**Kick-off: sorting grab for 3 to 6 t excavators**

Small demolition and groundwork contractors pick rubble, timber and roots out of soil with a digging bucket. It is slow, and they cart soil away with the waste. We will offer them a hydraulic two-shell sorting grab with a fixed head, without a rotator. We plan 150 a year. The aim is a works cost of €4,000 each.

**Fits**
- S40 symmetrical quick coupler: two 40 mm pins at 300 mm centres, 200 mm clear between the cheeks.
- One double-acting auxiliary circuit: 250 bar working, 300 bar at the relief valve, 20 to 40 l/min. The customer's hoses end in G1/2 fittings. There is no electrical supply.

**Must do**
- Carry 900 kg.
- Close with 22 kN at the blades, averaged over the swing, at 250 bar.
- Close fully within 3 s at 30 l/min.
- Open to at least 1,150 mm between the blade edges.
- Let soil and grit up to 25 mm fall out through the shells.
- Hold its load if a hose bursts, but give way when the shells are prised beyond 300 bar.
- Survive full pressure with either blade stopped by a stump or kerb while the other is free. This happens daily, and nothing may bend.

**Limits**
- Mass 235 kg. Every kilogram comes off what a 3 t machine can lift.
- Width 600 mm overall, for work in narrow trenches.
- Height 1,200 mm from the blades to the top of the head, anywhere in the swing. Small booms have little lift height.

**Conditions**
It works outdoors in mud and concrete dust, at full pressure on every cycle, and is greased daily. A dealer's workshop must be able to change the hydraulic seals without cutting or welding.

Processes and suppliers are open.

## Design

## Force against closing time

The blades need 22 kN on average, and 30 l/min must shut them within 3 s. I put the blade edges 630 mm from their pivots and the pivots 420 mm apart. The edges then stand 1,302 mm apart when open and meet after 64 degrees.

One cylinder pushes both shells apart above their pivots, on 100 mm levers and with a 198 mm stroke. A 90 mm bore at 250 bar gives 25 × 6,362 = 159 kN. Half its work goes to each blade: 159 kN × 198 / 2 / 703 mm of blade path = 22.4 kN, before friction. It takes 1.26 l, or 2.5 s. With the same levers an 80 mm bore gives only 17.7 kN, and a 100 mm bore takes 3.1 s. So the bore is 90.

The levers lean 11 degrees inward when open. Their working arm is 98 mm open and 60 mm shut, which gives 25 kN and 15 kN at the blades.

## A cylinder lying between the shells

An upright cylinder would stand 447 mm tall over its eyes, but only 289 mm lies between the pivots and the bracket plate. It would add 158 mm to a grab that already reaches 1,080 mm in mid-swing, and break the 1,200 limit. Two cylinders, one per shell, double the barrels and seals and still need something to keep the shells in step. Cost rules them out. One cylinder lies across the body and floats between the shells.

As the grab shuts, the barrel sinks until its underside is 8 mm above the pivot axis. A 42 mm pin running right across at the left pivot would hit it. The left shell therefore turns on two short pins, one at each side of the body, and the right shell uses the same ones.

## Keeping the shells in step

Toothed segments would need a 210 mm pitch radius and would run in concrete dust. A link from above the left pivot to below the right one needs only plate, pins and greased bushes. Its eyes are 377 mm apart.

If the right blade is blocked, the link carries the left shell's whole moment: 15.6 kNm / 91 mm = 172 kN in tension. If the left blade is blocked, it carries 167 kN in compression. Two bars of 50 × 15 mm see 115 MPa, and each buckles at about 205 kN against its 84 kN share. The same bar in 10 mm plate would buckle at 61 kN.

## Shells that sift and take a blocked blade

A blocked blade receives both shells' moments: 31.2 kNm / 0.63 m = 50 kN. Where the leg meets the shoulder, about 260 mm from that force's line, the moment is 13 kNm. The two 12 mm side plates alone, 88 mm deep there, would see about 420 MPa. That is beyond S355 but well inside 450 HB wear steel, which the rubble asks for anyway. Side plates, rib, skin, deck and blade are all wear steel.

The skin has three rows of six slots, 102 × 30 mm, for the 25 mm grit. Slots and outlines are laser cut flat, then the shoulder is rolled. The 20 mm blades get milled bevels and are welded with preheat.

The cylinder and link levers are 15 mm S355. They go right round a 90 × 8 mm cross tube, and a bent brace boxes each inner lever to its outer one.

## Plate instead of castings

Cast shells and body would save welding. If the patterns cost €60,000, that is €400 on each of the first 150 grabs, a tenth of the cost aim. Laser-cut plate needs no such tooling. The pivot and linkage bores are cut after welding, so the plates need only ordinary accuracy. Packs of shims at the bosses take up what the welded forks are out by.

Each side of the body is a box: a 10 mm side, an 8 mm inner wall of S690, and 5 mm end webs and sole. The pivot bosses pass through both walls.

## Pins and bushes

The two cylinder pins span the inner levers, whose mid-planes are 127 mm apart. Short 30 mm bushes keep the load near the levers: 79.5 kN × 26 mm = 2.07 kNm. A 42 mm pin sees 287 MPa closing and 199 MPa the other way when opening. A 35 mm pin would see 498 and 344 MPa, too much for endless reversals. The main pins are 42 mm too, for the sake of a blocked blade, and the link pins 35 mm. All of these are 42CrMo4, induction hardened and ground, in bought steel-backed bronze bushes with ten grease nipples.

A flag in a keeper makes each main pin turn with its shell. A cross bolt through a welded collar holds each linkage pin.

## Cylinder, valve and hoses

The S355 barrel is 105 mm outside. Its wall is thinnest under pressure at the base, where it is bored to 90.5 mm: 25 × 90.5 / 14.5 = 156 MPa hoop stress. The 50 mm C45 rod is hardened and chromed. Piston and gland are turned from C45 and screwed in place, so the seals can be changed without cutting a weld.

A bought dual overcentre valve is flanged to the barrel, and steel pipes lead from it to the ports. No hose lies between the valve and the trapped oil. When the grab opens on 40 l/min, 58 l/min returns from the base side; the valve is rated for 60.

The barrel moves 99 mm sideways and 38 mm down. Two DN8 hoses, 530 and 815 mm long, loop inside the pedestal to allow this. They start at G1/2 bulkheads in its side webs.

The piston bottoms on the base when open. When shut, the blades meet with 2 mm of stroke left. The shells' pads stand 3 mm off the body and only catch an unpinned shell.

## Putting it together and taking it apart

1. Pin the link and cylinder to the left shell, slide all three into the body, lifted 3 mm over the welds of the pivot bosses, and fit the left main pins.
2. Draw the rod out 70 mm, pin the right shell to it outside the body and push it home.
3. Fit the lower link pins and the right main pins, then floor plate, valve, pedestal, hoses and bracket.

With the shells shut, the cylinder pins stand outside the body and draw out to the front. Unbolting the bracket gives access to the valve and hoses. The bracket's 16 bolts repeat every quarter turn, so it can also be fitted to make the grab open along the arm.

## Check against the brief

The shorter shells and the lost weight called for below aren't in the model yet. Both hold up its release.

- **Coupler and supply:** met; 40 mm pins at 300 centres, 200 inside, and two G1/2 ports.
- **900 kg:** when shut, each blade's 4.4 kN tries to open its shell with 0.93 kNm; the cylinder holds 9.6 kNm. Proof load to be tested.
- **Closing force:** missed. It is 22.4 kN before friction, and pin friction may take 1 kN or more, so a small shortfall is likely. The shells must be shortened to put the edges 570 mm from the pivots: 159 kN × 198 / 2 / 636 mm = 24.8 kN. They then hold less, but still open about 1,190 mm. Cutting the legs alone won't do: the edges would meet only after 72 degrees, which takes 213 mm of stroke, and the cylinder has 200. Shoulder, leg and slots have to be drawn anew for the same 64 degrees, and the force is then to be tested.
- **Closing time:** met, 2.5 s.
- **Opening:** met, 1,302 mm against 1,150.
- **Width:** met, 508 mm over the pin heads, where 600 is allowed. For a trench in line with the arm the bracket must be turned a quarter, because the shells otherwise open across it.
- **Height:** met, 1,080 mm at its greatest, in mid-swing.
- **Soil to 25 mm:** the slots are 30 mm wide; wet clay is to be tested.
- **Burst hose and prising:** provided by the valve, which opens at 300 bar; to be tested. Prised shells also need a port relief valve in the excavator to let the oil out. Whether the customers' machines have one must be asked.
- **Blocked blade:** not fully shown. With the load at mid-blade, the pins, inner walls, link and legs hold at 300 bar by these sums. The S355 levers, the cross tube and their welds, and a stump at one end of the blade, have to be worked out before release; then to be tested. With the left blade stopped, that shell loads its pivots with 159 + 150 + 36 = 345 kN sideways and 108 kN upward, 361 kN in all. Each 42 mm main pin then sees 90 kN × 31 mm / 7,196 mm³ = 388 MPa at 250 bar and 465 MPa at 300 bar, against a yield of about 650 at that thickness. A 35 mm pin would see 670 and 810 MPa, and its steel yields at about 750. The pivot bosses are 67 mm, which leaves 10.5 mm of wall round the bushes; 60 mm would leave 7. I estimate 330 to 340 MPa in the inner walls at 250 bar, and so up to 408 MPa at 300 bar. That is beyond S355, so they are S690.
- **Full pressure every cycle:** to be tested. The seam between boss and inner wall, at an estimated 130 MPa, is the place to watch. Its fatigue life, and that of the welds on the barrel, must be calculated first.
- **Mass:** missed. Shells 144 kg, body and head 101 kg, cylinder and link 26 kg: about 272 kg, 16% over. The boxed levers and heavy plate cost this. Shells, body and levers must together lose 37 kg before release, unless the buyer accepts 272 kg on a 3 t machine. Which plates can be thinner or cut away has to be worked out. Whatever is made lighter must be checked again for a blocked blade at 300 bar.
- **Seal change:** met; gland and piston unscrew.
- **Dust and daily grease:** every bush pair has a nipple, but escaping grease is the only seal, so skipped greasing will wear the pins. Wear with daily greasing isn't shown and needs a trial in concrete dust.
- **Cost:** not costed; the parts and welding have to be priced against the €4,000 aim. One cylinder, plate without tooling and bought bushes serve it.

There are two more weak spots. Dragging 25 kN with one blade may bring the pedestal to about 270 MPa. The mouth of the rod eye might just reach yield at 300 bar in S355. Both cylinder eyes are therefore turned from E470 hollow bar, which can be welded, yields at 470 MPa and leaves about a quarter in hand. Both stresses are estimates to be tested.

design.py (build123d, millimetres) builds the pieces and their assembly, and ends with product, the parts list, where each made piece names the folder of its shop programs. Its other words: bodies: what moves as one, the first standing still; joins: how the copies of a body hold; joints: a tree, each at 0 in the pose drawn; flexible: thin and springy; stops: copies that meet at the end of a range; loops: pins that close a linkage; cables: drawn only; order: each copy with the way it comes from, and how far; show: about six seconds of the product at work; stands: false if it is held, hung or bolted down; mounted: what a wall, door or bench holds; part_of: the larger machine; digs: goes into the ground; carries: the load of its use; yearly: how many are made in a year; spec: the ratings, loads, sizes and flows of such a product; drives: what moves each axis; tools: tool points with their payload. Part 1 of 2:

FILE: design.py
"""Two-shell sorting grab for a 3 to 6 t excavator, fixed head, S40 bracket."""

from math import asin, atan2, cos, degrees, dist, hypot, pi, radians, sin, sqrt, tan

from build123d import *


# Plate thicknesses
HEAVY_PLATE = 15
PLATE = 12
SIDE_PLATE = 10
LIGHT_PLATE = 8
SKIN = 6
THIN_PLATE = 5
COVER_T = 3
WELD_GAP = 0.4  # where a piece is welded into a cut hole or slot

# Pins and bushes
PIN_BORE = 35
ROD_PIN_BORE = 42  # the cylinder's pins span the whole width between the inner levers; the main pins are as thick, for a blocked blade
PIN_PLAY = 0.15  # greased running fit
PIN_D, ROD_PIN_D = PIN_BORE - PIN_PLAY, ROD_PIN_BORE - PIN_PLAY
PIN_CHAMFER = 1.5
PIN_PROUD = 6
PIN_THREAD, PIN_PITCH, PIN_THREAD_L = 20, 2.5, 35
PIN_RELIEF_D, PIN_RELIEF_W, PIN_RELIEF_R = 16.4, 5, 1.5
BUSH_OD, BUSH_L, LINK_BUSH_L, BUSH_FLANGE_D, BUSH_FLANGE_T = 39, 40, 16, 47, 2  # wrapped bushes to ISO 3547 in H7 seats
EYE_BUSH_OD, EYE_BUSH_L, EYE_FLANGE_D = 46, 30, 54  # bore and H7 seat to ISO 4379; short in the cylinder's eyes, so that they bear close to the levers, and BUSH_L long in the pivots
BUSH_PRESS = 0.06  # its oversize on the diameter
SHIM_D, EYE_SHIM_D, SHIM_T = 45, 52, 2  # a pack of DIN 988 rings at each end of each boss, made up from 0 to 4 to suit the welded fork
END_FLOAT = 0.5
BOSS_D, PIVOT_BOSS_D, BOSS_CHAMFER = 65, 67, 1
NIPPLE_THREAD, NIPPLE_PITCH = 8, 1  # grease nipple DIN 71412 A
FLAG_R, TONGUE_W, TONGUE_L, FLAG_ANGLE = 28, 34, 41, 32
KEEPER_W, KEEPER_FROM, KEEPER_TO, KEEPER_PLAY = 58, 24, 58, 0.4
COLLAR_D, COLLAR_W, COLLAR_L, CROSS_BOLT_AT, COLLAR_HOLE_D = 55, 50, 24, 14, 10.5  # a cross bolt through a welded collar holds each linkage pin
LOWER_BOLT_ANGLE = 70  # a socket reaches the lower link pins' nuts between cross tube and rod eye

# Threads and their clearance holes
M6, M8, M10, M12 = 6, 8, 10, 12
CLEAR = {M8: 9, M10: 11, M12: 13.5}
WASHER = {M8: (8.4, 16, 1.6), M10: (10.5, 20, 2), M12: (13, 24, 2.5), PIN_THREAD: (21, 50, 8)}

# Shell. Its outlines are drawn about the pivot: x outward, y up.
PIVOT_X, PIVOT_Z = 210, 450
SHELL_HALF = 240
SHOULDER, SKIN_R, RIM = (239, -152), 172, 8  # centre and outer radius of the skin; the side plates stand RIM above it
BACK_ANGLE, LEG_ANGLE = 81, 2.5  # where the shoulder's arc starts and ends
SKIN_FROM, SKIN_LAP = -62, 25
SLOT_L, SLOT_W, SLOT_R, SLOT_PITCH, SLOT_ROWS = 102, 30, 14, 65, (-42, 122, 286)
STRIP_FROM, STRIP_TO = 64, 118
DECK_TO = -50
DECK_SLOT_TO = -100  # deck and levers are slotted into each other
TUBE_D, TUBE_AT, CAP_D, CAP_CHAMFER = 90, -144, 92, 4
TUBE_WALL, VENT_D, VENT_AT = 8, 4, 30  # the vent lets the caps be welded shut and drains the tube
BLADE_L, BLADE_W, BLADE_T = 490, 140, 20
BLADE_LAND, BLADE_BEVEL, HEEL_L, HEEL_T = 3, 40, 22, 14
TIP_LAND = 3  # sides and ribs end on the blade with a blunt tip
EYE_R, LEVER_EYE_R = 44, 36
CRANK_EYE_R = 39  # the inner levers' ends round the cylinder's pins
PAD_W, PAD_PROUD, OPEN_ANGLE, OPEN_FACE, OPEN_FROM, SHUT_FROM = 54, 3, 12, 44, 86, 20
PAD_CLEAR = 3  # the pads only catch a shell that is unpinned: at work they stand off the body
HORN_W, HORN_ROOT = 24, 67
SIDE_KNEE, SIDE_THROAT, SIDE_CHIN, SIDE_HEEL, SIDE_SPUR = (-150, 90), (321, -72, 110), (361, -372, 120), (123, -67), (45, -99, 12)
SIDE_HOLE_D, SIDE_HOLES = 12, ((228, -28), (346, -92), (385, -227))
RIB_THROAT, RIB_CHIN, RIB_HOLE = (342, -66, 110), (384, -372, 100), (385, -277)
LEVER_INSIDE, LEVER_OUTSIDE = 56, 131  # y of the inner levers' inner faces and of the outer levers' outer faces
LEVER_TOE, LEVER_NOSE, LEVER_RISE = -56, -71, 30
LEVER_RING, LEVER_JAW = 16, (-69, -8)  # each lever goes right round the cross tube and on under the deck
BRACE_T, BRACE_REACH, BRACE_R, BRACE_VENT_D, BRACE_VENT_AT = 10, 78, 25, 8, 15  # boxes each inner lever to the outer one beside it
INNER_KNEE, OUTER_KNEE = (-165, 100), (-185, 50)
LEFT_NOTCH, LEFT_SPUR, LEVER_SPUR = (-30, 70, 20), (12, -95, 6), (42, -104, 20)
LEVER_LOBE = (-38, -85)  # the right outer lever's round end under the body
SOCKET_HOLE_D, SOCKET_RING_R = 52, 55  # lets the main nut, its washer and its socket through
GUARD_DROP, GUARD_LIP, GUARD_NOTCH = 29, 15, 29  # the rod's guard runs from under the lower link pin to the cross tube, astride the rib

# Linkage
CRANK, CRANK_LEAN = 100, 11  # pivot to cylinder pin, leaning inward
LOWER_ARM, LOWER_LEAN = 100, 5  # the right shell's link pin, from straight down; set 29 outward of the lobe's middle to keep the link 41 degrees from dead centre
TIMING_LEAN = 48  # the left shell's link pin, leaning inward
LINK_W = 50
TIE_FROM, TIE_TO, TIE_DROP, TIE_TONGUE_FROM, TIE_TONGUE_W = 58, 130, 16, 20, 56  # from the link's lower eye; the tongue closes the gap to the guard

# Body
BODY_HALF, BODY_TOP, BODY_BELOW = 216, 628, 57
BELLY_HALF, BELLY_RISE = 120, 15
TOP_L, TOP_W, TOP_HOLE_D, PLATE_CORNER = 448, 460, 260, 8
WALL_INSIDE, WALL_T = 158, LIGHT_PLATE  # the inner wall carries most of the pivots' load
END_WEB_AT, SOLE_L, SOLE_Z = 26, 360, 412  # end webs and a sole close each side and its inner wall to a box
COVER_L, COVER_H, COVER_R, COVER_Z, COVER_SCREW_X = 246, 134, 14, 550, 111
WINDOW_L, WINDOW_H, WINDOW_R = 196, 104, 25
HAND_HOLE_L, HAND_HOLE_H, HAND_HOLE_Z = 170, 90, 540  # in the inner wall
NIPPLE_ANGLE = 30
FLOOR_X, FLOOR_Z, FLOOR_L, FLOOR_PLAY = -67, 418, 120, 2
LUG_L, LUG_W, FLOOR_BOLT_PITCH = 90, 30, 56

# Pedestal
FLANGE_D, FLANGE_BORE, FOOT_CIRCLE, FOOT_STEP, FOOT_PER_SIDE = 400, 260, 370, 10, 5
WEB_H, WEB_LEAN, WEB_FOOT, WEB_BOTTOM, WEB_TOP = 72, 25, 145, 246, 330
DOWEL_D, DOWEL_L, DOWEL_CIRCLE, DOWEL_PLAY = 10, 24, 300, 0.2  # spring pins, tight in the top plate
HEAD_W, HEAD_WINDOW, HEAD_WINDOW_R = 420, 320, 40
HEAD_BOLT_EDGE, HEAD_BOLT_STEP = 196, 90
PORT_Y, PORT_UP = -55, 52
G_HALF, G_HALF_PITCH = 20.96, 1.814  # supply ports, G1/2 to ISO 228
G_38, G_38_PITCH = 16.66, 1.337  # valve ports, G3/8 to ISO 228

# S40 bracket of the symmetrical quick coupler standard; cheek drawn with x to the rear and y up from the plate
COUPLER_D, COUPLER_INSIDE, COUPLER_CENTRES = 40, 200, 300
COUPLER_FRONT, COUPLER_TILT, COUPLER_PROUD, COUPLER_CHAMFER = (-194, 85), 5, 11, 3
CHEEK_EYE_R, CHEEK_FOOT, CHEEK_BACK = 35, (-182, 180), (166, 80, 150)
CHEEK_DIPS = ((20, 92, 120), (-95, 84, 150))
LIFT_HOLE, LIFT_HOLE_D = (122, 29), 34

# Cylinder 90/50. Stations count from the base eye's centre.
BORE, BARREL_D, ROD_D = 90, 105, 50
SPIGOT_D, SPIGOT_AT, SPIGOT_L = 30, 27, 6
BARREL_AT, BARREL_L, REGISTER_L = 41, 293, 5
SEAM_ROOT_D, SEAM_BEVEL = 93, 4  # barrel and base are each bevelled, for a full V weld that the register backs
RUN_OUT_D, RUN_OUT_L = 90.5, 14  # seat of the base's register and run-out for the hone
BUTT_D = 50  # the base's raised middle, on which the piston bottoms
GLAND_THREAD, FINE_PITCH, GLAND_THREAD_L, THREAD_RELIEF, BARREL_RELIEF_D = 95, 2, 18, 4, 95.5
BASE_PORT_AT, ROD_PORT_AT, OIL_D, LOCK_AT = 58, 294, 8, 324
PISTON_AT, PISTON_L, PISTON_D, NOSE_D, NOSE_L, PISTON_LOCK = 50, 44, 89.5, 76, 11, 5.5
BAND_T, BAND_W, PISTON_BANDS = 1.5, 8.1, (13, 31.8)  # guide tape
SEAL_AT, SEAL_W, SEAL_ROOT = 23.3, 6.3, 74.5  # piston seal groove to ISO 7425-1
ROD_THREAD, ROD_THREAD_L, ROD_RELIEF_D, ROD_SEAT_D, ROD_SEAT_L = 33, 23, 30, 35, 16  # the thread is stronger than its neck, and the piston's thread ends inside the relief
ROD_CHROME, ROD_PLAY = 0.025, 0.03  # the rod is ground under size, and is 50 f7 with its chrome
ROD_SUNK = 1  # the rod's end lies behind the piston's nose
ROD_FILLET = 0.8  # under the shoulder
ROD_RING_AT, ROD_RING_W, ROD_RING_ROOT = 33, 4, 30.4
GLAND_IN, GLAND_FLANGE, GLAND_NOSE, GLAND_BORE, GLAND_RELIEF_D = 40, 6, 5, 50.5, 92
GLAND_RING_AT, GLAND_RING_W, BACK_UP_T, GLAND_RING_ROOT, GLAND_THREAD_AT = 9, 4, 1.4, 85.2, 19
ROD_BAND_AT, ROD_BAND_W = 4, 15
CUP_AT, CUP_W, CUP_D = 23, 8, 60  # rod seal groove to ISO 5597
WIPER_AT, WIPER_W, WIPER_D, WIPER_MOUTH_D, WIPER_LIP = 38, 5, 58, 55.5, 3  # wiper housing to ISO 6195 type A
SPANNER_HOLE_D, SPANNER_HOLE_DEPTH, SPANNER_CIRCLE = 8, 7, 76  # in the gland
PISTON_HOLE_D, PISTON_HOLE_DEPTH, PISTON_CIRCLE = 10, 10, 62  # for a four-pin socket: the piston is done up to 700 Nm
SEAL_SQUEEZE = 1.2  # on each diameter of a free seal
SLIP = 0.1  # on the diameter of registers and seats
EDGE = 0.5  # lead-in on spigots
VALVE_AT, VALVE_L, VALVE_W, VALVE_H = 206, 72, 44, 68
VALVE_PORT_X, VALVE_PORT_Z, VALVE_SCREW_Y, VALVE_GRIP = -16, (52, 22), 14, 50
MOUNT_L, MOUNT_TOP, MOUNT_PORT_X, MOUNT_TAP, MOUNT_DRILL = 80, 72, 24, 13, 17
BLOCK_BACK, BLOCK_FRONT, BLOCK_W = 8, 17, 22
PIPE_D, PIPE_WALL, PIPE_AT, PIPE_SOCKET, PIPE_SOCKET_D = 12, 2, 62, 8, 12.1

# Hoses
HOSE_D, FERRULE_D, FERRULE_END, BANJO_H, BANJO_SEAL_T, BANJO_RISE, ELBOW_DEPTH = 15, 21, 50, 18, 2, 5, 16
BEND_ANGLE, BEND_CLOCK = 45, 10  # the right bulkhead's tail points to the front and inward
CLIP_R, CLIP_ANGLE, CLIP_HEADING, CLIP_RISE, CLIP_REACH, CLIP_W, CLIP_T = 120, -135, 130, 11, 22, 20, 2
LEFT_LOOP = (("body", (-10, 147, 724), 5, 0), ("barrel", (130, 45, 703), -92, -14))  # carrier, place, heading and climb
RIGHT_LEAD = (("body", (15, -140, 700), 182, -25),)
RIGHT_LOOP = (("body", (-91, 59, 687), 59, 11), ("body", (13, 125, 705), 5, 0), ("barrel", (127, 45, 682), -85, -19))


def polar(r, angle, about=(0, 0)):
    return about[0] + r * cos(radians(angle)), about[1] + r * sin(radians(angle))


def turned(x, y, angle):
    return polar(y, angle + 90, polar(x, angle))


# Sizes that follow from those above
NEUTRAL_R = SKIN_R - SKIN / 2
ARC_L = NEUTRAL_R * radians(BACK_ANGLE - LEG_ANGLE)


def skin(along, above=0):
    """A point of the shell: along the skin from the start of its arc, and above its outer face."""
    on_arc = min(max(along, 0), ARC_L)
    angle = BACK_ANGLE - degrees(on_arc / NEUTRAL_R)
    return polar(along - on_arc, angle - 90, polar(SKIN_R + above, angle, SHOULDER))


TIP_AT = ARC_L + (skin(ARC_L, BLADE_T - BLADE_LAND)[1] + PIVOT_Z) / cos(radians(LEG_ANGLE))
TIP = skin(TIP_AT, BLADE_T - BLADE_LAND)
SKIN_TO = TIP_AT - BLADE_W + SKIN_LAP
TUBE = skin(TUBE_AT, -TUBE_D / 2)
SWING = degrees(atan2(TIP[0], -TIP[1]) + asin(PIVOT_X / hypot(*TIP)))  # until the edges meet
SIDE_Y = SHELL_HALF - PLATE / 2
PANEL_W = SHELL_HALF - 1.5 * PLATE
INSIDE_W = 2 * (SHELL_HALF - PLATE)
PAD_L = SHELL_HALF + PAD_PROUD - LEVER_OUTSIDE
INNER_LEVER_Y, OUTER_LEVER_Y = LEVER_INSIDE + HEAVY_PLATE / 2, LEVER_OUTSIDE - HEAVY_PLATE / 2

UPPER_PIN, UPPER_SHUT = polar(CRANK, 90 + CRANK_LEAN), polar(CRANK, 90 + CRANK_LEAN - SWING)
LOWER_PIN, LOWER_SHUT = polar(LOWER_ARM, -90 - LOWER_LEAN), polar(LOWER_ARM, -90 - LOWER_LEAN - SWING)


def timing_arm():
    """The left shell's arm at which one link fits both the open and the shut grab, so that the blades meet in the middle."""
    (ax, ay), (bx, by) = [(2 * PIVOT_X + x, -y) for x, y in (LOWER_PIN, LOWER_SHUT)]
    (ux, uy), (vx, vy) = polar(1, 90 + TIMING_LEAN), polar(1, 90 + TIMING_LEAN - SWING)
    return (bx * bx + by * by - ax * ax - ay * ay) / (2 * (ax * ux + ay * uy - bx * vx - by * vy))


def heading(a, b):
    return degrees(atan2(b[1] - a[1], b[0] - a[0]))


TIMING_PIN = polar(timing_arm(), 90 + TIMING_LEAN)
EYE_X, EYE_Z = PIVOT_X + UPPER_PIN[0], PIVOT_Z + UPPER_PIN[1]
HIGH_X, HIGH_Z = -PIVOT_X - TIMING_PIN[0], PIVOT_Z + TIMING_PIN[1]
LOW_X, LOW_Z = PIVOT_X + LOWER_PIN[0], PIVOT_Z + LOWER_PIN[1]
LINK_L, LINK_ANGLE = dist((HIGH_X, HIGH_Z), (LOW_X, LOW_Z)), heading((HIGH_X, HIGH_Z), (LOW_X, LOW_Z))
STROKE = 2 * (UPPER_SHUT[0] - UPPER_PIN[0])
GUARD_ANGLE = heading(LOWER_PIN, TUBE) - degrees(asin((TUBE_D / 2 - GUARD_DROP) / dist(LOWER_PIN, TUBE)))
GUARD_L = GUARD_LIP + sqrt(dist(LOWER_PIN, TUBE) ** 2 - (TUBE_D / 2 - GUARD_DROP) ** 2)

THRUST = BUSH_FLANGE_T + SHIM_T + END_FLOAT
PIVOT_BOSS_L, PIVOT_BOSS_Y = SHELL_HALF - PLATE - LEVER_OUTSIDE - 2 * THRUST, (SHELL_HALF - PLATE + LEVER_OUTSIDE) / 2
LINK_FORK, LINK_Y = OUTER_LEVER_Y - INNER_LEVER_Y - HEAVY_PLATE, (OUTER_LEVER_Y + INNER_LEVER_Y) / 2
LINK_BOSS_L = LINK_FORK - 2 * THRUST
CYLINDER_EYE_L = 2 * (LEVER_INSIDE - THRUST)
MAIN_GRIP = SHELL_HALF - LEVER_OUTSIDE + HEAVY_PLATE + END_FLOAT
LINK_PIN_L, ROD_PIN_L = LEVER_OUTSIDE - LEVER_INSIDE + COLLAR_L, 2 * (LEVER_INSIDE + HEAVY_PLATE + COLLAR_L)

BODY_BOTTOM = PIVOT_Z - BODY_BELOW
BOX_W = BODY_HALF - SIDE_PLATE - WALL_INSIDE - WALL_T
BOX_Y = BODY_HALF - SIDE_PLATE - BOX_W / 2
END_WEB_FROM = sqrt(PIVOT_BOSS_D**2 / 4 - (END_WEB_AT - THIN_PLATE) ** 2)
END_WEB_L = (BODY_TOP - PIVOT_Z - END_WEB_AT * sin(radians(OPEN_ANGLE))) / cos(radians(OPEN_ANGLE)) - END_WEB_FROM
FOOT_Z = BODY_TOP + PLATE + HEAVY_PLATE
HEAD_Z = FOOT_Z + WEB_H
BRACKET_Z = HEAD_Z + 2 * PLATE
WEB_L = (WEB_H - LIGHT_PLATE * sin(radians(WEB_LEAN))) / cos(radians(WEB_LEAN))
FOOT_BOLTS = [polar(FOOT_CIRCLE / 2, side + FOOT_STEP * (k - FOOT_PER_SIDE // 2)) for side in range(0, 360, 90) for k in range(FOOT_PER_SIDE)]
DOWELS = [polar(DOWEL_CIRCLE / 2, angle) for angle in (-45, 135)]
CLIP_SCREW = polar(CLIP_REACH, CLIP_HEADING + 90, polar(CLIP_R, CLIP_ANGLE))
HEAD_BOLTS = [turned(HEAD_BOLT_EDGE, y, side) for side in range(0, 360, 90) for y in (-HEAD_BOLT_STEP, 0, HEAD_BOLT_STEP, HEAD_BOLT_EDGE)]
LUG_Y = WALL_INSIDE - LUG_W / 2
FLOOR_BOLTS = [(x * FLOOR_BOLT_PITCH / 2, y * LUG_Y) for y in (-1, 1) for x in (-1, 1)]
COUPLER_PINS = (COUPLER_FRONT, polar(COUPLER_CENTRES, COUPLER_TILT, COUPLER_FRONT))
COUPLER_L = COUPLER_INSIDE + 2 * (PLATE + COUPLER_PROUD)

ROD_GROUND_D = ROD_D - ROD_PLAY - 2 * ROD_CHROME
ROD_SHOULDER = PISTON_L - ROD_SUNK
ROD_L = 2 * EYE_X - SPIGOT_AT - PISTON_AT - ROD_SUNK
GLAND_AT = BARREL_AT + BARREL_L - GLAND_IN
GLAND_L = GLAND_IN + GLAND_FLANGE
GLAND_GROOVES = ((ROD_BAND_AT, ROD_BAND_W, ROD_D + 2 * BAND_T), (CUP_AT, CUP_W, CUP_D), (WIPER_AT, WIPER_W, WIPER_D))
PISTON_HOLES = [polar(PISTON_CIRCLE / 2, angle) for angle in range(45, 360, 90)]
PIPE_INSET = BLOCK_FRONT + MOUNT_L / 2 - 2 * PIPE_SOCKET
BASE_PIPE_L, ROD_PIPE_L = VALVE_AT - BASE_PORT_AT - PIPE_INSET, ROD_PORT_AT - VALVE_AT - PIPE_INSET

UP, DOWN = (Align.CENTER, Align.CENTER, Align.MIN), (Align.CENTER, Align.CENTER, Align.MAX)


# Sketches


def eye(centre, r):
    return (*centre, r, "eye")


def outline(*marks):
    """Anticlockwise through corners (x, y), rounded corners (x, y, r) and round eyes."""
    runs = []
    for a, b in zip(marks, marks[1:] + marks[:1]):
        ra, rb = (m[2] if len(m) == 4 else 0 for m in (a, b))
        way = heading(a, b) + degrees(asin((ra - rb) / dist(a[:2], b[:2])))
        runs.append((polar(ra, way - 90, a), polar(rb, way - 90, b), way))
    with BuildSketch() as sketch:
        with BuildLine():
            for (start, end, way), (after, _, _) in zip(runs, runs[1:] + runs[:1]):
                Line(start, end)
                if dist(end, after) > 0.001:
                    TangentArc(end, after, tangent=polar(1, way))
        make_face()
        for x, y, r in (m for m in marks if len(m) == 3):
            fillet(sketch.vertices().sort_by_distance((x, y, 0))[0], r)
    return sketch.sketch


def band(start, end, low, high):
    """A strip that follows the skin from start to end, between two heights above its outer face."""
    stations = [start, *(s for s in (0, ARC_L) if start < s < end), end]
    with BuildSketch() as sketch:
        with BuildLine():
            for above in (low, high):
                for a, b in zip(stations, stations[1:]):
                    if 0 < (a + b) / 2 < ARC_L:
                        ThreePointArc(skin(a, above), skin((a + b) / 2, above), skin(b, above))
                    else:
                        Line(skin(a, above), skin(b, above))
            for s in (start, end):
                Line(skin(s, low), skin(s, high))
        make_face()
    return sketch.sketch


def half_section(*points):
    """Half the section of a round piece, from (diameter, z) points."""
    with BuildSketch(Plane.XZ) as sketch:
        Polygon(*[(d / 2, z) for d, z in points], align=None)
    return sketch.sketch


def groove(start, width, face_d, root_d):
    return (face_d, start), (root_d, start), (root_d, start + width), (face_d, start + width)


def shoulder_corner(above):
    half = (BACK_ANGLE - LEG_ANGLE) / 2
    return (*polar((SKIN_R + above) / cos(radians(half)), LEG_ANGLE + half, SHOULDER), SKIN_R + above)


def horn(out, up):
    """A point at the upper pad: out from the face that looks at the body's end, and up along it."""
    return turned(OPEN_FACE + PAD_CLEAR + out, up, OPEN_ANGLE)


def spur(out, along):
    """A point at the lower pad, which lies flat under the body when the grab is shut."""
    return turned(-SHUT_FROM - along, -BODY_BELOW - PAD_CLEAR - out, SWING)


def blade_seat():
    """Where a rib's tip lies on the blade's bevel."""
    along, above = TIP_AT - BLADE_BEVEL / 4, 0.75 * (BLADE_T - BLADE_LAND)
    return skin(along, above - TIP_LAND), skin(along, above), skin(TIP_AT - BLADE_BEVEL)


def lever_root(knee):
    """The part of every lever that goes round the cross tube and takes the deck in a slot."""
    top = SKIN + WELD_GAP
    slot = skin(*LEVER_JAW), skin(LEVER_JAW[0]), skin(DECK_SLOT_TO), skin(DECK_SLOT_TO, top), skin(LEVER_TOE, top)
    return eye(TUBE, TUBE_D / 2 + LEVER_RING), *slot, (*skin(LEVER_NOSE, LEVER_RISE), 6), (*skin(knee[0], LEVER_RISE), knee[1])


def lever_horn():
    """The part of an outer lever that carries the upper pad."""
    top = OPEN_FROM + PAD_W + 2
    return (*horn(HORN_W, top), 6), horn(0, top), (*horn(0, HORN_ROOT), 20)


def body_outline():
    """The body's side: its leaning ends face the upper pads, and its flat lower edges the lower ones."""
    end_x = lambda z: PIVOT_X + OPEN_FACE / cos(radians(OPEN_ANGLE)) - (z - PIVOT_Z) * tan(radians(OPEN_ANGLE))
    right = [(BELLY_HALF, BODY_BOTTOM), (end_x(BODY_BOTTOM), BODY_BOTTOM, OPEN_FACE), (end_x(BODY_TOP), BODY_TOP)]
    return outline((0, BODY_BOTTOM + BELLY_RISE, 100), *right, *[(-x, *rest) for x, *rest in reversed(right)])


def web_outline():
    return outline((-WEB_BOTTOM / 2, 0), (WEB_BOTTOM / 2, 0), (WEB_TOP / 2, WEB_L), (-WEB_TOP / 2, WEB_L))


# Bracket


def make_bracket_plate():
    with BuildPart() as plate:
        with BuildSketch():
            RectangleRounded(HEAD_W, HEAD_W, PLATE_CORNER)
        extrude(amount=PLATE / 2, both=True)
        with Locations(*HEAD_BOLTS):
            Hole(CLEAR[M10] / 2)
    return plate.part


def make_bracket_cheek():
    front, rear = COUPLER_PINS
    with BuildPart() as cheek:
        extrude(outline((CHEEK_FOOT[0], 0), (CHEEK_FOOT[1], 0), CHEEK_BACK, eye(rear, CHEEK_EYE_R), *CHEEK_DIPS, eye(front, CHEEK_EYE_R)), PLATE / 2, both=True)
        with Locations(*COUPLER_PINS):
            Hole((COUPLER_D + WELD_GAP) / 2)
        with Locations(LIFT_HOLE):
            Hole(LIFT_HOLE_D / 2)
    return cheek.part


def make_coupler_pin():
    with BuildPart() as pin:
        Cylinder(COUPLER_D / 2, COUPLER_L)
        chamfer(pin.edges().filter_by(GeomType.CIRCLE), COUPLER_CHAMFER)
    return pin.part


# Pedestal


def make_pedestal_plate():
    with BuildPart() as plate:
        with BuildSketch():
            RectangleRounded(HEAD_W, HEAD_W, PLATE_CORNER)
            RectangleRounded(HEAD_WINDOW, HEAD_WINDOW, HEAD_WINDOW_R, mode=Mode.SUBTRACT)
        extrude(amount=PLATE / 2, both=True)
        with Locations(*HEAD_BOLTS):
            Hole(CLEAR[M10] / 2)
    return plate.part


def make_pedestal_web():
    with BuildPart() as web:
        extrude(web_outline(), LIGHT_PLATE / 2, both=True)
    return web.part


def make_port_web():
    with BuildPart() as web:
        extrude(web_outline(), LIGHT_PLATE / 2, both=True)
        with Locations((PORT_Y, PORT_UP)):
            Hole(21.5 / 2)  # clears the G1/2 bulkhead
    return web.part


def make_foot_flange():
    with BuildPart() as flange:
        Cylinder(FLANGE_D / 2, HEAVY_PLATE)
        Hole(FLANGE_BORE / 2)
        with Locations(*FOOT_BOLTS):
            Hole(CLEAR[M12] / 2)
        with Locations(*DOWELS):
            Hole((DOWEL_D + DOWEL_PLAY) / 2)
        with Locations(CLIP_SCREW):
            Hole(M8 / 2)
    return flange.part


# Body


def make_top_plate():
    with BuildPart() as plate:
        with BuildSketch():
            RectangleRounded(TOP_L, TOP_W, PLATE_CORNER)
        extrude(amount=PLATE / 2, both=True)
        Hole(TOP_HOLE_D / 2)
        with Locations(*FOOT_BOLTS):
            Hole(M12 / 2)
        with Locations(*DOWELS):
            Hole(DOWEL_D / 2)
    return plate.part


def make_body_side():
    with BuildPart() as side:
        extrude(body_outline(), SIDE_PLATE / 2, both=True)
        with BuildSketch():
            with Locations((0, COVER_Z)):
                RectangleRounded(WINDOW_L, WINDOW_H, WINDOW_R)
        extrude(amount=SIDE_PLATE, both=True, mode=Mode.SUBTRACT)
        with Locations((-PIVOT_X, PIVOT_Z), (PIVOT_X, PIVOT_Z)):
            Hole((PIVOT_BOSS_D + WELD_GAP) / 2)
        with Locations((-COVER_SCREW_X, COVER_Z), (COVER_SCREW_X, COVER_Z)):
            Hole(M8 / 2)
    return side.part


def make_inner_wall():
    with BuildPart() as wall:
        extrude(body_outline(), WALL_T / 2, both=True)
        with BuildSketch():
            with Locations((0, HAND_HOLE_Z)):
                SlotOverall(HAND_HOLE_L, HAND_HOLE_H)
        extrude(amount=WALL_T, both=True, mode=Mode.SUBTRACT)
        with Locations((-PIVOT_X, PIVOT_Z), (PIVOT_X, PIVOT_Z)):
            Hole((PIVOT_BOSS_D + WELD_GAP) / 2)
    return wall.part


def make_end_web():
    with BuildPart() as web:
        Box(END_WEB_L, BOX_W, THIN_PLATE)
    return web.part


def make_sole_strip():
    with BuildPart() as strip:
        Box(SOLE_L, BOX_W, THIN_PLATE)
    return strip.part


def greased_boss(outside, length, bore=BUSH_OD):
    """A bush seat at each end, and between them a nipple's thread along +x."""
    end, c = length / 2, BOSS_CHAMFER
    lower = [(bore, c - end), (bore + 2 * c, -end), (outside - 2 * c, -end), (outside, c - end)]
    with BuildPart() as boss:
        revolve(half_section(*lower, *[(d, -z) for d, z in reversed(lower)]), Axis.Z)
        with Locations(Plane.YZ.offset(outside / 2)):
            Cylinder(NIPPLE_THREAD / 2, outside / 2, align=DOWN, mode=Mode.SUBTRACT)
    return boss.part


def make_pivot_boss():
    return greased_boss(PIVOT_BOSS_D, PIVOT_BOSS_L, EYE_BUSH_OD)


def make_floor_lug():
    with BuildPart() as lug:
        Box(LUG_L, LUG_W, PLATE)
        with GridLocations(FLOOR_BOLT_PITCH, 0, 2, 1):
            Hole(M10 / 2)
    return lug.part


def make_floor_plate():
    with BuildPart() as floor:
        with BuildSketch():
            RectangleRounded(FLOOR_L, 2 * (WALL_INSIDE - FLOOR_PLAY), PLATE_CORNER)
        extrude(amount=SKIN / 2, both=True)
        with Locations(*FLOOR_BOLTS):
            Hole(CLEAR[M10] / 2)
    return floor.part


def make_cover():
    with BuildPart() as cover:
        with BuildSketch():
            RectangleRounded(COVER_L, COVER_H, COVER_R)
        extrude(amount=COVER_T / 2, both=True)
        with GridLocations(2 * COVER_SCREW_X, 0, 2, 1):
            Hole(CLEAR[M8] / 2)
    return cover.part


# Shells


def make_shell_side():
    blade_top, horn_top = TIP_AT - BLADE_W, OPEN_FROM + PAD_W
    shape = outline(
        eye((0, 0), EYE_R), spur(0, 0), spur(PLATE, 0), spur(PLATE, PAD_W), SIDE_SPUR, SIDE_HEEL, SIDE_THROAT, SIDE_CHIN,
        *blade_seat(), skin(blade_top), skin(blade_top, RIM), shoulder_corner(RIM), (*skin(SIDE_KNEE[0], RIM), SIDE_KNEE[1]),
        (*horn(HORN_W, horn_top), 4), horn(PLATE, horn_top), horn(PLATE, OPEN_FROM), horn(0, OPEN_FROM), (*horn(0, HORN_ROOT), 8),
    )
    with BuildPart() as side:
        extrude(shape, PLATE / 2, both=True)
        Hole(ROD_PIN_BORE / 2)
        with Locations(TUBE):
            Hole((TUBE_D + WELD_GAP) / 2)
        with Locations(*SIDE_HOLES):
            Hole(SIDE_HOLE_D / 2)
    return side.part


def make_centre_rib():
    """Its root hooks round under the cross tube."""
    ring = TUBE_D / 2 + LEVER_RING
    hook = skin(TUBE_AT + TUBE_D / 3), skin(TUBE_AT - ring, -TUBE_D / 3), (*skin(TUBE_AT - ring, -TUBE_D / 2 - ring), ring)
    shape = outline(*hook, RIB_THROAT, RIB_CHIN, *blade_seat(), shoulder_corner(0))
    with BuildPart() as rib:
        extrude(shape, PLATE / 2, both=True)
        with Locations(TUBE):
            Hole((TUBE_D + WELD_GAP) / 2)
        with Locations(RIB_HOLE):
            Hole(SIDE_HOLE_D / 2)
    return rib.part


def slot_punch(start):
    """One slot, square to the rolled skin."""
    with BuildPart() as punch:
        extrude(band(start, start + SLOT_L, -SKIN - 1, 1), SLOT_W / 2, both=True)
        fillet(punch.edges().filter_by(lambda e: abs(e.length - SKIN - 2) < 0.01), SLOT_R)
    return punch.part


def make_skin_panel():
    punches = [slot_punch(start) for start in SLOT_ROWS]
    with BuildPart() as panel:
        extrude(band(SKIN_FROM, SKIN_TO, -SKIN, 0), PANEL_W / 2, both=True)
        with Locations(*[(0, 0, k * SLOT_PITCH) for k in (-1, 0, 1)]):
            add(punches, mode=Mode.SUBTRACT)
    return panel.part


def make_wear_strip():
    with BuildPart() as strip:
        extrude(band(STRIP_FROM, STRIP_TO, 0, SKIN), INSIDE_W / 2, both=True)
    return strip.part


def make_deck_plate():
    """x runs along the skin, from the top of the cross tube."""
    with BuildPart() as deck:
        with BuildSketch():
            Rectangle(DECK_TO - TUBE_AT, INSIDE_W, align=(Align.MIN, Align.CENTER))
            with Locations(*[(0, side * y) for side in (-1, 1) for y in (INNER_LEVER_Y, OUTER_LEVER_Y)]):
                Rectangle(2 * (DECK_SLOT_TO - TUBE_AT), HEAVY_PLATE + WELD_GAP, mode=Mode.SUBTRACT)
        extrude(amount=SKIN / 2, both=True)
    return deck.part


def make_blade():
    """Lies on its inner face, with the cutting edge at y = 0."""
    with BuildPart() as blade:
        with BuildSketch(Plane.YZ):
            Polygon((0, BLADE_T - BLADE_LAND), (BLADE_BEVEL, 0), (BLADE_W, 0), (BLADE_W, BLADE_T - HEEL_T), (BLADE_W - HEEL_L, BLADE_T), (0, BLADE_T), align=None)
        extrude(amount=BLADE_L / 2, both=True)
    return blade.part


def make_cross_tube():
    with BuildPart() as tube:
        Cylinder(TUBE_D / 2, 2 * SHELL_HALF)
        Hole(TUBE_D / 2 - TUBE_WALL)
        with Locations(Pos(0, 0, VENT_AT) * Rot(90, 0, 0)):
            Cylinder(VENT_D / 2, TUBE_D, align=UP, mode=Mode.SUBTRACT)
    return tube.part


def make_tube_cap():
    with BuildPart() as cap:
        Cylinder(CAP_D / 2, LIGHT_PLATE)
        chamfer(cap.edges().sort_by(Axis.Z)[-1], CAP_CHAMFER)
    return cap.part


def make_stop_pad():
    with BuildPart() as pad:
        Box(PAD_W, PAD_L, PLATE)
    return pad.part


def make_left_inner_lever():
    shape = outline(*lever_root(INNER_KNEE), eye(UPPER_PIN, CRANK_EYE_R), eye(TIMING_PIN, LEVER_EYE_R), eye((0, 0), SOCKET_RING_R))
    with BuildPart() as lever:
        extrude(shape, HEAVY_PLATE / 2, both=True)
        Hole(SOCKET_HOLE_D / 2)
        with Locations(TUBE):
            Hole((TUBE_D + WELD_GAP) / 2)
        with Locations(UPPER_PIN):
            Hole(ROD_PIN_BORE / 2)
        with Locations(TIMING_PIN):
            Hole(PIN_BORE / 2)
    return lever.part


def make_left_outer_lever():
    """The notch lets the cylinder's pin pass."""
    shape = outline(*lever_root(OUTER_KNEE), *lever_horn(), LEFT_NOTCH, eye(TIMING_PIN, LEVER_EYE_R), eye((0, 0), EYE_R), LEFT_SPUR, LEVER_SPUR)
    with BuildPart() as lever:
        extrude(shape, HEAVY_PLATE / 2, both=True)
        with Locations(TUBE):
            Hole((TUBE_D + WELD_GAP) / 2)
        Hole(ROD_PIN_BORE / 2)
        with Locations(TIMING_PIN):
            Hole(PIN_BORE / 2)
    return lever.part


def make_right_inner_lever():
    shape = outline(*lever_root(INNER_KNEE), eye(UPPER_PIN, CRANK_EYE_R), eye(LOWER_PIN, LEVER_EYE_R))
    with BuildPart() as lever:
        extrude(shape, HEAVY_PLATE / 2, both=True)
        Hole(SOCKET_HOLE_D / 2)
        with Locations(TUBE):
            Hole((TUBE_D + WELD_GAP) / 2)
        with Locations(UPPER_PIN):
            Hole(ROD_PIN_BORE / 2)
        with Locations(LOWER_PIN):
            Hole(PIN_BORE / 2)
    return lever.part


def make_right_outer_lever():
    shape = outline(*lever_root(OUTER_KNEE), *lever_horn(), eye((0, 0), EYE_R), eye(LEVER_LOBE, LEVER_EYE_R), eye(LOWER_PIN, LEVER_EYE_R))
    with BuildPart() as lever:
        extrude(shape, HEAVY_PLATE / 2, both=True)
        with Locations(TUBE):
            Hole((TUBE_D + WELD_GAP) / 2)
        Hole(ROD_PIN_BORE / 2)
        with Locations(LOWER_PIN):
            Hole(PIN_BORE / 2)
    return lever.part


def make_lever_brace():
    """A U that straddles the cross tube, drawn about the tube's axis and open toward +x."""
    with BuildPart() as brace:
        with BuildSketch():
            RectangleRounded(2 * BRACE_REACH, TUBE_D + 2 * BRACE_T, BRACE_R + BRACE_T)
            RectangleRounded(2 * (BRACE_REACH - BRACE_T), TUBE_D, BRACE_R, mode=Mode.SUBTRACT)
            split(bisect_by=Plane.YZ, keep=Keep.BOTTOM)
        extrude(amount=LINK_FORK / 2, both=True)
        with Locations(Pos(-BRACE_VENT_AT, 0, 0) * Rot(90, 0, 0)):
            Cylinder(BRACE_VENT_D / 2, TUBE_D, align=UP, mode=Mode.SUBTRACT)
    return brace.part


def make_rod_guard():
    with BuildPart() as guard:
        with BuildSketch():
            Rectangle(GUARD_L, 2 * LEVER_INSIDE)
            with Locations((GUARD_L / 2, 0)):
                Rectangle(2 * GUARD_NOTCH, PLATE + WELD_GAP, mode=Mode.SUBTRACT)
        extrude(amount=SKIN / 2, both=True)
    return guard.part


def bolted_collar(bore):
    """Stands on a lever's face; the cross bolt lies along x, between two flats."""
    with BuildPart() as collar:
        with BuildSketch():
            Circle(COLLAR_D / 2)
            Rectangle(COLLAR_W, 2 * COLLAR_D, mode=Mode.INTERSECT)
        extrude(amount=COLLAR_L)
        Hole(bore / 2)
        with Locations((0, 0, CROSS_BOLT_AT)):
            Cylinder(COLLAR_HOLE_D / 2, COLLAR_W, rotation=(0, 90, 0), mode=Mode.SUBTRACT)
    return collar.part


def make_pin_collar():
    return bolted_collar(PIN_BORE)


def make_rod_pin_collar():
    return bolted_collar(ROD_PIN_BORE)


def make_pin_keeper():
    out, gap, bottom = KEEPER_W / 2, TONGUE_W / 2 + KEEPER_PLAY, TONGUE_L + 1
    half = [(KEEPER_TO, out, 5), (KEEPER_FROM, out, 3), (KEEPER_FROM, gap), (bottom, gap)]
    with BuildPart() as keeper:
        extrude(outline(*half, *[(x, -y, *r) for x, y, *r in reversed(half)]), LIGHT_PLATE / 2, both=True)
    return keeper.part


# Pins. A main pin's z = 0 is the underside of its flag, a linkage pin's the end in the collar.


def make_main_flag():
    with BuildPart() as flag:
        with BuildSketch():
            Circle(FLAG_R)
            with Locations((TONGUE_L / 2, 0)):
                RectangleRounded(TONGUE_L, TONGUE_W, 2)
        extrude(amount=LIGHT_PLATE / 2, both=True)
        Hole((ROD_PIN_D + WELD_GAP) / 2)
    return flag.part


def shank(head, grip):
    c = PIN_CHAMFER
    return (ROD_PIN_D - 2 * c, -grip), (ROD_PIN_D, c - grip), (ROD_PIN_D, head - c), (ROD_PIN_D - 2 * c, head), (0, head)


def make_main_pin():
    tip, c = -MAIN_GRIP - PIN_THREAD_L, PIN_CHAMFER
    thread = (0, tip), (PIN_THREAD - 2 * c, tip), (PIN_THREAD, tip + c), *groove(-MAIN_GRIP - PIN_RELIEF_W, PIN_RELIEF_W, PIN_THREAD, PIN_RELIEF_D)[:3]
    with BuildPart() as pin:
        revolve(half_section(*thread, *shank(LIGHT_PLATE + PIN_PROUD, MAIN_GRIP)), Axis.Z)
        fillet(pin.edges().filter_by(GeomType.CIRCLE).filter_by(lambda e: abs(2 * e.radius - PIN_RELIEF_D) < 0.01), PIN_RELIEF_R)
    return pin.part


def cross_drilled_pin(d, length):
    with BuildPart() as pin:
        Cylinder(d / 2, length, align=DOWN)
        chamfer(pin.edges().filter_by(GeomType.CIRCLE), PIN_CHAMFER)
        with Locations((0, 0, CROSS_BOLT_AT - COLLAR_L)):
            Cylinder(CLEAR[M10] / 2, d + PIN_PLAY, rotation=(0, 90, 0), mode=Mode.SUBTRACT)
    return pin.part


def make_link_pin():
    return cross_drilled_pin(PIN_D, LINK_PIN_L)


def make_rod_pin():
    return cross_drilled_pin(ROD_PIN_D, ROD_PIN_L)


# Link


def make_link_bar():
    with BuildPart() as bar:
        Box(LINK_L - BOSS_D * 0.75, LINK_W, HEAVY_PLATE)
        with GridLocations(LINK_L, 0, 2, 1):
            Hole(BOSS_D / 2)
    return bar.part


def make_link_boss():
    return greased_boss(BOSS_D, LINK_BOSS_L)


def make_link_tie():
    """x runs up the link from its lower eye."""
    with BuildPart() as tie:
        with BuildSketch():
            with Locations((TIE_FROM, 0)):
                Rectangle(TIE_TO - TIE_FROM, 2 * LINK_Y - HEAVY_PLATE, align=(Align.MIN, Align.CENTER))
                RectangleRounded(2 * (TIE_FROM - TIE_TONGUE_FROM), TIE_TONGUE_W, PLATE_CORNER)
        extrude(amount=LIGHT_PLATE / 2, both=True)
    return tie.part


# Cylinder


def make_cylinder_eye():
    ring = greased_boss(BOSS_D, CYLINDER_EYE_L, EYE_BUSH_OD)
    with BuildPart() as boss:
        add(ring)
        with Locations(Plane.YZ.offset(-SPIGOT_AT)):
            Cylinder(SPIGOT_D / 2, BOSS_D, align=DOWN, mode=Mode.SUBTRACT)
    return boss.part


def make_cylinder_base():
    """z = 0 is the end of the spigot."""
    spigot, register = SPIGOT_D - WELD_GAP, RUN_OUT_D - SLIP
    seat, butt = BARREL_AT - SPIGOT_AT, PISTON_AT - SPIGOT_AT
    section = half_section(
        (0, 0), (spigot - 2 * EDGE, 0), (spigot, EDGE), (spigot, SPIGOT_L), (BARREL_D - 2, SPIGOT_L), (BARREL_D, SPIGOT_L + 1), (BARREL_D, seat - SEAM_BEVEL),
        (SEAM_ROOT_D, seat), (register, seat), (register, seat + REGISTER_L - EDGE), (register - 2 * EDGE, seat + REGISTER_L), (BUTT_D, butt), (0, butt),
    )
    with BuildPart() as base:
        revolve(section, Axis.Z)
    return base.part


def make_cylinder_barrel():
    relief = BARREL_L - GLAND_THREAD_L - THREAD_RELIEF
    section = half_section(
        (BORE, RUN_OUT_L + 1), (RUN_OUT_D, RUN_OUT_L), (RUN_OUT_D, 0), (SEAM_ROOT_D, 0), (BARREL_D, SEAM_BEVEL), (BARREL_D, BARREL_L - 1), (BARREL_D - 2, BARREL_L), (GLAND_THREAD, BARREL_L),
        *reversed(groove(relief, THREAD_RELIEF, GLAND_THREAD, BARREL_RELIEF_D)[1:]), (BORE + 2, relief), (BORE, relief - 2),
    )
    with BuildPart() as barrel:
        revolve(section, Axis.Z)
        for station, angle, d in ((BASE_PORT_AT, 0, OIL_D), (ROD_PORT_AT, 0, OIL_D), (LOCK_AT, 90, M6)):
            with Locations(Pos(0, 0, station - BARREL_AT) * Rot(0, 0, angle) * Rot(0, 90, 0)):
                Cylinder(d / 2, BARREL_D, align=UP, mode=Mode.SUBTRACT)
    return barrel.part


def make_piston_rod():
    """z = 0 is the threaded end."""
    spigot, seat, neck = SPIGOT_D - WELD_GAP, ROD_SEAT_D - SLIP, ROD_L - SPIGOT_L
    section = half_section(
        (0, 0), (ROD_THREAD - 3, 0), (ROD_THREAD, 1.5), *groove(ROD_THREAD_L, THREAD_RELIEF, ROD_THREAD, ROD_RELIEF_D)[:3],
        (ROD_THREAD, ROD_SHOULDER - ROD_SEAT_L), (seat, ROD_SHOULDER - ROD_SEAT_L + 2), *groove(ROD_RING_AT, ROD_RING_W, seat, ROD_RING_ROOT), (seat, ROD_SHOULDER),
        (ROD_D - 3, ROD_SHOULDER), (ROD_GROUND_D, ROD_SHOULDER + 4), (ROD_GROUND_D, neck - 6), (spigot, neck), (spigot, ROD_L - EDGE), (spigot - 2 * EDGE, ROD_L), (0, ROD_L),
    )
    with BuildPart() as rod:
        revolve(section, Axis.Z)
        fillet(rod.edges().filter_by(GeomType.CIRCLE).filter_by_position(Axis.Z, ROD_SHOULDER, ROD_SHOULDER + 1).sort_by(SortBy.RADIUS)[0], ROD_FILLET)
    return rod.part


def make_piston():
    """z = 0 is the nose, which bottoms on the base."""
    band_root, seat = BORE - 2 * BAND_T, PISTON_L - ROD_SEAT_L - 1
    section = half_section(
        (ROD_THREAD, 0), (NOSE_D, 0), (NOSE_D, NOSE_L), (PISTON_D, NOSE_L),
        *groove(PISTON_BANDS[0], BAND_W, PISTON_D, band_root), *groove(SEAL_AT, SEAL_W, PISTON_D, SEAL_ROOT), *groove(PISTON_BANDS[1], BAND_W, PISTON_D, band_root),
        (PISTON_D, PISTON_L - 2), (PISTON_D - 4, PISTON_L), (ROD_SEAT_D + 2, PISTON_L), (ROD_SEAT_D, PISTON_L - 2), (ROD_SEAT_D, seat), (ROD_THREAD, seat),
    )
    with BuildPart() as piston:
        revolve(section, Axis.Z)
        with Locations(*PISTON_HOLES):
            Cylinder(PISTON_HOLE_D / 2, PISTON_HOLE_DEPTH, align=UP, mode=Mode.SUBTRACT)
        with Locations(Pos(0, 0, PISTON_LOCK) * Rot(0, 90, 0)):
            Cylinder(M6 / 2, BORE, align=UP, mode=Mode.SUBTRACT)
    return piston.part

def make_gland():
    """z = 0 is the end inside the barrel."""
    seat = BORE - SLIP
    inside = [point for start, width, d in GLAND_GROOVES for point in groove(start, width, GLAND_BORE, d)][:-1]
    section = half_section(
        (GLAND_BORE, 0), (NOSE_D, 0), (NOSE_D, GLAND_NOSE), (seat - 2, GLAND_NOSE), (seat, GLAND_NOSE + 2), *groove(GLAND_RING_AT, GLAND_RING_W + BACK_UP_T, seat, GLAND_RING_ROOT),
        (seat, GLAND_THREAD_AT), (GLAND_THREAD - 3, GLAND_THREAD_AT), (GLAND_THREAD, GLAND_THREAD_AT + 1.5),
        *groove(GLAND_IN - THREAD_RELIEF, THREAD_RELIEF, GLAND_THREAD, GLAND_RELIEF_D)[:3],
        (BARREL_D, GLAND_IN), (BARREL_D, GLAND_L - 1), (BARREL_D - 2, GLAND_L), (WIPER_MOUTH_D, GLAND_L), (WIPER_MOUTH_D, WIPER_AT + WIPER_W), *reversed(inside),
    )
    with BuildPart() as gland:
        revolve(section, Axis.Z)
        with Locations((0, 0, GLAND_L)):
            with PolarLocations(SPANNER_CIRCLE / 2, 2):
                Hole(SPANNER_HOLE_D / 2, SPANNER_HOLE_DEPTH)
    return gland.part


def make_valve_pad():
    """Saddle on the barrel, drawn about the barrel's axis. Each port leads to a pipe: no oil crosses the saddle."""
    with BuildPart() as pad:
        Box(MOUNT_L, VALVE_W, MOUNT_TOP, align=UP)
        Cylinder(BARREL_D / 2, BARREL_L, rotation=(0, 90, 0), mode=Mode.SUBTRACT)
        with Locations((-MOUNT_PORT_X, 0, MOUNT_TOP), (MOUNT_PORT_X, 0, MOUNT_TOP)):
            Hole(OIL_D / 2, MOUNT_TOP - PIPE_AT + OIL_D / 2)
        with Locations((0, -VALVE_SCREW_Y, MOUNT_TOP), (0, VALVE_SCREW_Y, MOUNT_TOP)):
            Hole(M8 / 2, MOUNT_TAP)
            Hole(6.8 / 2, MOUNT_DRILL)
        with Locations(*[Pos(way * MOUNT_L / 2, 0, PIPE_AT) * Rot(0, way * 90, 0) for way in (-1, 1)]):
            CounterBoreHole((OIL_D - 1) / 2, PIPE_SOCKET_D / 2, PIPE_SOCKET, MOUNT_L / 2 - MOUNT_PORT_X)
    return pad.part


def make_port_block():
    """Small saddle over either port, drawn about the barrel's axis."""
    with BuildPart() as block:
        with Locations(((BLOCK_FRONT - BLOCK_BACK) / 2, 0, 0)):
            Box(BLOCK_BACK + BLOCK_FRONT, BLOCK_W, MOUNT_TOP, align=UP)
        Cylinder(BARREL_D / 2, BARREL_L, rotation=(0, 90, 0), mode=Mode.SUBTRACT)
        Cylinder(OIL_D / 2, PIPE_AT + OIL_D / 2, align=UP, mode=Mode.SUBTRACT)
        with Locations(Pos(BLOCK_FRONT, 0, PIPE_AT) * Rot(0, 90, 0)):
            Hole(PIPE_SOCKET_D / 2, PIPE_SOCKET)
            Hole((OIL_D - 1) / 2, BLOCK_FRONT)
    return block.part


def straight_pipe(length):
    with BuildPart() as pipe:
        Cylinder(PIPE_D / 2, length, align=UP)
        Hole(PIPE_D / 2 - PIPE_WALL)
    return pipe.part


def make_transfer_pipe():
    return straight_pipe(BASE_PIPE_L)


def make_rod_side_pipe():
    return straight_pipe(ROD_PIPE_L)


# Bought parts

HEXAGON = {M8: (13, 5.3), M10: (16, 6.4), M12: (18, 7.5)}


def hexagon(across_flats):
    with BuildSketch() as sketch:
        RegularPolygon(across_flats / 2, 6, major_radius=False)
    return sketch.sketch


def make_hex_bolt(d, length):
    flats, head = HEXAGON[d]
    with BuildPart() as bolt:
        extrude(hexagon(flats), head)
        Cylinder(d / 2, length, align=DOWN)
    return bolt.part


def make_socket_screw(d, length):
    with BuildPart() as screw:
        Cylinder(13 / 2, d, align=UP)
        Cylinder(d / 2, length, align=DOWN)
        with BuildSketch(Plane.XY.offset(d)):
            RegularPolygon(3, 6, major_radius=False)
        extrude(amount=-d / 2, mode=Mode.SUBTRACT)
    return screw.part


def make_set_screw(d, length):
    with BuildPart() as screw:
        Cylinder(d / 2, length, align=DOWN)
        extrude(hexagon(d / 2), -0.4 * length, mode=Mode.SUBTRACT)
    return screw.part


def make_nut(d, flats, height, collar=0):
    with BuildPart() as nut:
        extrude(hexagon(flats), height)
        Cylinder(0.47 * flats, height + collar, align=UP)
        Hole(d / 2)
    return nut.part


def make_ring(bore, outside, width):
    with BuildPart() as ring:
        Cylinder(outside / 2, width, align=UP)
        Hole(bore / 2)
    return ring.part


def make_dowel():
    """Drawn as fitted; free, it is 10.5 across."""
    with BuildPart() as dowel:
        Cylinder((DOWEL_D + 0.08) / 2, DOWEL_L, align=UP)
        chamfer(dowel.edges().filter_by(GeomType.CIRCLE), 1)
        Hole(DOWEL_D / 2 - 2)
        Box(DOWEL_D, 1, DOWEL_L, align=(Align.MIN, Align.CENTER, Align.MIN), mode=Mode.SUBTRACT)
    return dowel.part


def make_o_ring(bore, cord):
    with BuildPart() as ring:
        Torus((bore + cord) / 2, cord / 2)
    return ring.part


def make_piston_seal():
    """Drawn free: the groove and the bore squeeze it."""
    width, root, crown = SEAL_W - 0.2, SEAL_ROOT - SEAL_SQUEEZE, BORE + SEAL_SQUEEZE
    with BuildPart() as seal:
        revolve(half_section((root, 0), (BORE - 1, 0), (crown, 1.5), (crown, width - 1.5), (BORE - 1, width), (root, width)), Axis.Z)
    return seal.part


def make_rod_seal():
    """Drawn free, with its lips at z = 0."""
    width, bore, rim, middle = CUP_W - 0.2, ROD_D - SEAL_SQUEEZE, CUP_D + SEAL_SQUEEZE, (ROD_D + CUP_D) / 2
    lips = (bore, width / 2), (bore, 0), (middle - 2, 0), (middle, width / 5), (middle + 2, 0), (rim, 0), (rim, width / 2)
    with BuildPart() as seal:
        revolve(half_section(*lips, (CUP_D, width), (ROD_D, width)), Axis.Z)
    return seal.part


def make_rod_wiper():
    """Drawn free; its scraping lip stands out through the gland's mouth."""
    width, bore, rim = WIPER_W - 0.2, ROD_D - SEAL_SQUEEZE, WIPER_D + SEAL_SQUEEZE
    lip = (WIPER_MOUTH_D - 1, width), (ROD_D + 1, width + WIPER_LIP), (bore, width + WIPER_LIP), (bore, width / 2)
    with BuildPart() as wiper:
        revolve(half_section((GLAND_BORE, 0), (rim, 0), (rim, width), *lip), Axis.Z)
    return wiper.part


def make_bush(length, bore=PIN_BORE, outside=BUSH_OD, flange=BUSH_FLANGE_D):
    with BuildPart() as bush:
        Cylinder(flange / 2, BUSH_FLANGE_T, align=UP)
        Cylinder((outside + BUSH_PRESS) / 2, length - BUSH_FLANGE_T, align=DOWN)
        Hole(bore / 2)
    return bush.part


def make_grease_nipple():
    with BuildPart() as nipple:
        revolve(half_section((0, -5.5), (NIPPLE_THREAD, -5.5), (NIPPLE_THREAD, 0), (5.8, 3), (4.8, 5), (6.5, 7), (6.5, 8), (4, 9.5), (0, 9.5)), Axis.Z)
        extrude(hexagon(9), 3)
    return nipple.part


def make_holding_valve():
    with BuildPart() as valve:
        Box(VALVE_L, VALVE_W, VALVE_H, align=UP)
        with BuildSketch(Plane.YZ.offset(VALVE_L / 2)):
            with Locations(*[(0, z) for z in VALVE_PORT_Z]):
                RegularPolygon(11, 6, major_radius=False)
        extrude(amount=20)
        with Locations(*[Pos(VALVE_PORT_X, -VALVE_W / 2, z) * Rot(90, 0, 0) for z in VALVE_PORT_Z]):
            CounterBoreHole(7, G_38 / 2, 14, 26)
        with Locations((-MOUNT_PORT_X, 0, 0), (MOUNT_PORT_X, 0, 0)):
            Cylinder(OIL_D / 2, 10, align=UP, mode=Mode.SUBTRACT)
            Cylinder(7.2, 1.5, align=UP, mode=Mode.SUBTRACT)
        with Locations((0, -VALVE_SCREW_Y, VALVE_H), (0, VALVE_SCREW_Y, VALVE_H)):
            CounterBoreHole(CLEAR[M8] / 2, 7, VALVE_H - VALVE_GRIP)
    return valve.part


def hose_tail():
    """Neck and crimped ferrule along x."""
    with BuildPart() as tail:
        with BuildSketch():
            Polygon((0, 0), (FERRULE_END, 0), (FERRULE_END, FERRULE_D / 2), (24, FERRULE_D / 2), (22, 7), (0, 7), align=None)
        revolve(axis=Axis.X)
    return tail.part


def tail_root(angle):
    return Pos(0, 0, -ELBOW_DEPTH) * Rot(0, 90 - angle, 0)


def make_banjo():
    tail = hose_tail()
    with BuildPart() as banjo:
        Cylinder(13, BANJO_H)
        add(tail)
        Hole(G_38 / 2 + 0.1)
        Cylinder(11, 11, mode=Mode.SUBTRACT)
        Cylinder(OIL_D / 2, FERRULE_END, rotation=(0, 90, 0), align=UP, mode=Mode.SUBTRACT)
    return banjo.part


def make_banjo_bolt():
    with BuildPart() as bolt:
        extrude(hexagon(22), 8)
        with Locations((0, 0, 1.5)):
            Cylinder(12, 1.5, align=DOWN)
        Cylinder(G_38 / 2, 33, align=DOWN)
        with Locations((0, 0, -5)):
            Cylinder(5, 30, align=DOWN, mode=Mode.SUBTRACT)
        with Locations((0, 0, -BANJO_SEAL_T - BANJO_H / 2)):
            Cylinder(OIL_D / 2, 20, rotation=(0, 90, 0), mode=Mode.SUBTRACT)
    return bolt.part


def make_bulkhead(angle):
    """Its hose tail leaves at this angle to the thread."""
    tail = hose_tail()
    with BuildPart() as fitting:
        Cylinder(G_HALF / 2, 26, align=UP)
        extrude(hexagon(27), -5)
        Cylinder(10, ELBOW_DEPTH + 9, align=DOWN)
        with Locations(tail_root(angle)):
            add(tail)
            Cylinder(OIL_D / 2, FERRULE_END, rotation=(0, 90, 0), align=UP, mode=Mode.SUBTRACT)
        with Locations((0, 0, 26)):
            CounterSinkHole(5, 8.5, 26 + ELBOW_DEPTH + 4, 60)
    return fitting.part


def make_hose_clip():
    """Rubber-lined P-clip; the hose runs along x, and the screw stands at the origin."""
    with BuildPart() as clip:
        with BuildSketch(Plane.YZ):
            with Locations((-CLIP_REACH, CLIP_RISE)):
                Circle(CLIP_RISE)
            with Locations((-CLIP_REACH, 0)):
                Rectangle(CLIP_REACH + CLIP_W / 2, CLIP_T, align=Align.MIN)
            with Locations((-CLIP_REACH, CLIP_RISE)):
                Circle(HOSE_D / 2, mode=Mode.SUBTRACT)
        extrude(amount=CLIP_W / 2, both=True)
        Hole(WASHER[M8][0] / 2)
    return clip.part


# Places. Hand -1 is the left shell, side -1 the front.

BOTH = (-1, 1)
CORNERS = [(hand, side) for hand in BOTH for side in BOTH]
FLIP = Rot(180, 0, 0)
RADIAL = Rot(0, 90, 0)


def upright(y):
    return Pos(0, y, 0) * Rot(90, 0, 0)


def in_shell(hand, y=0):
    return Pos(hand * PIVOT_X, y, PIVOT_Z) * Rot(0, 0, 90 - 90 * hand) * Rot(90, 0, 0)


def across(hand, centre, angle):
    """A plate that runs across the shell, its width at that angle."""
    return in_shell(hand) * Pos(*centre) * Rot(0, 0, angle) * Rot(-90, 0, 0)


def on_axle(hand, side, y, centre=(0, 0), angle=0):
    """On a pin's axis, z pointing out to that side and x at an angle in the shell's outline."""
    dx, dz = polar(1, angle)
    return Plane((hand * (PIVOT_X + centre[0]), side * y, PIVOT_Z + centre[1]), (hand * dx, 0, dz), (0, side, 0)).location


def on_web(angle):
    """x along the web's foot, y up its slope, z outward."""
    return Rot(0, 0, angle) * Pos(0, -WEB_FOOT, FOOT_Z) * Rot(90 + WEB_LEAN, 0, 0) * Pos(0, 0, -LIGHT_PLATE / 2)
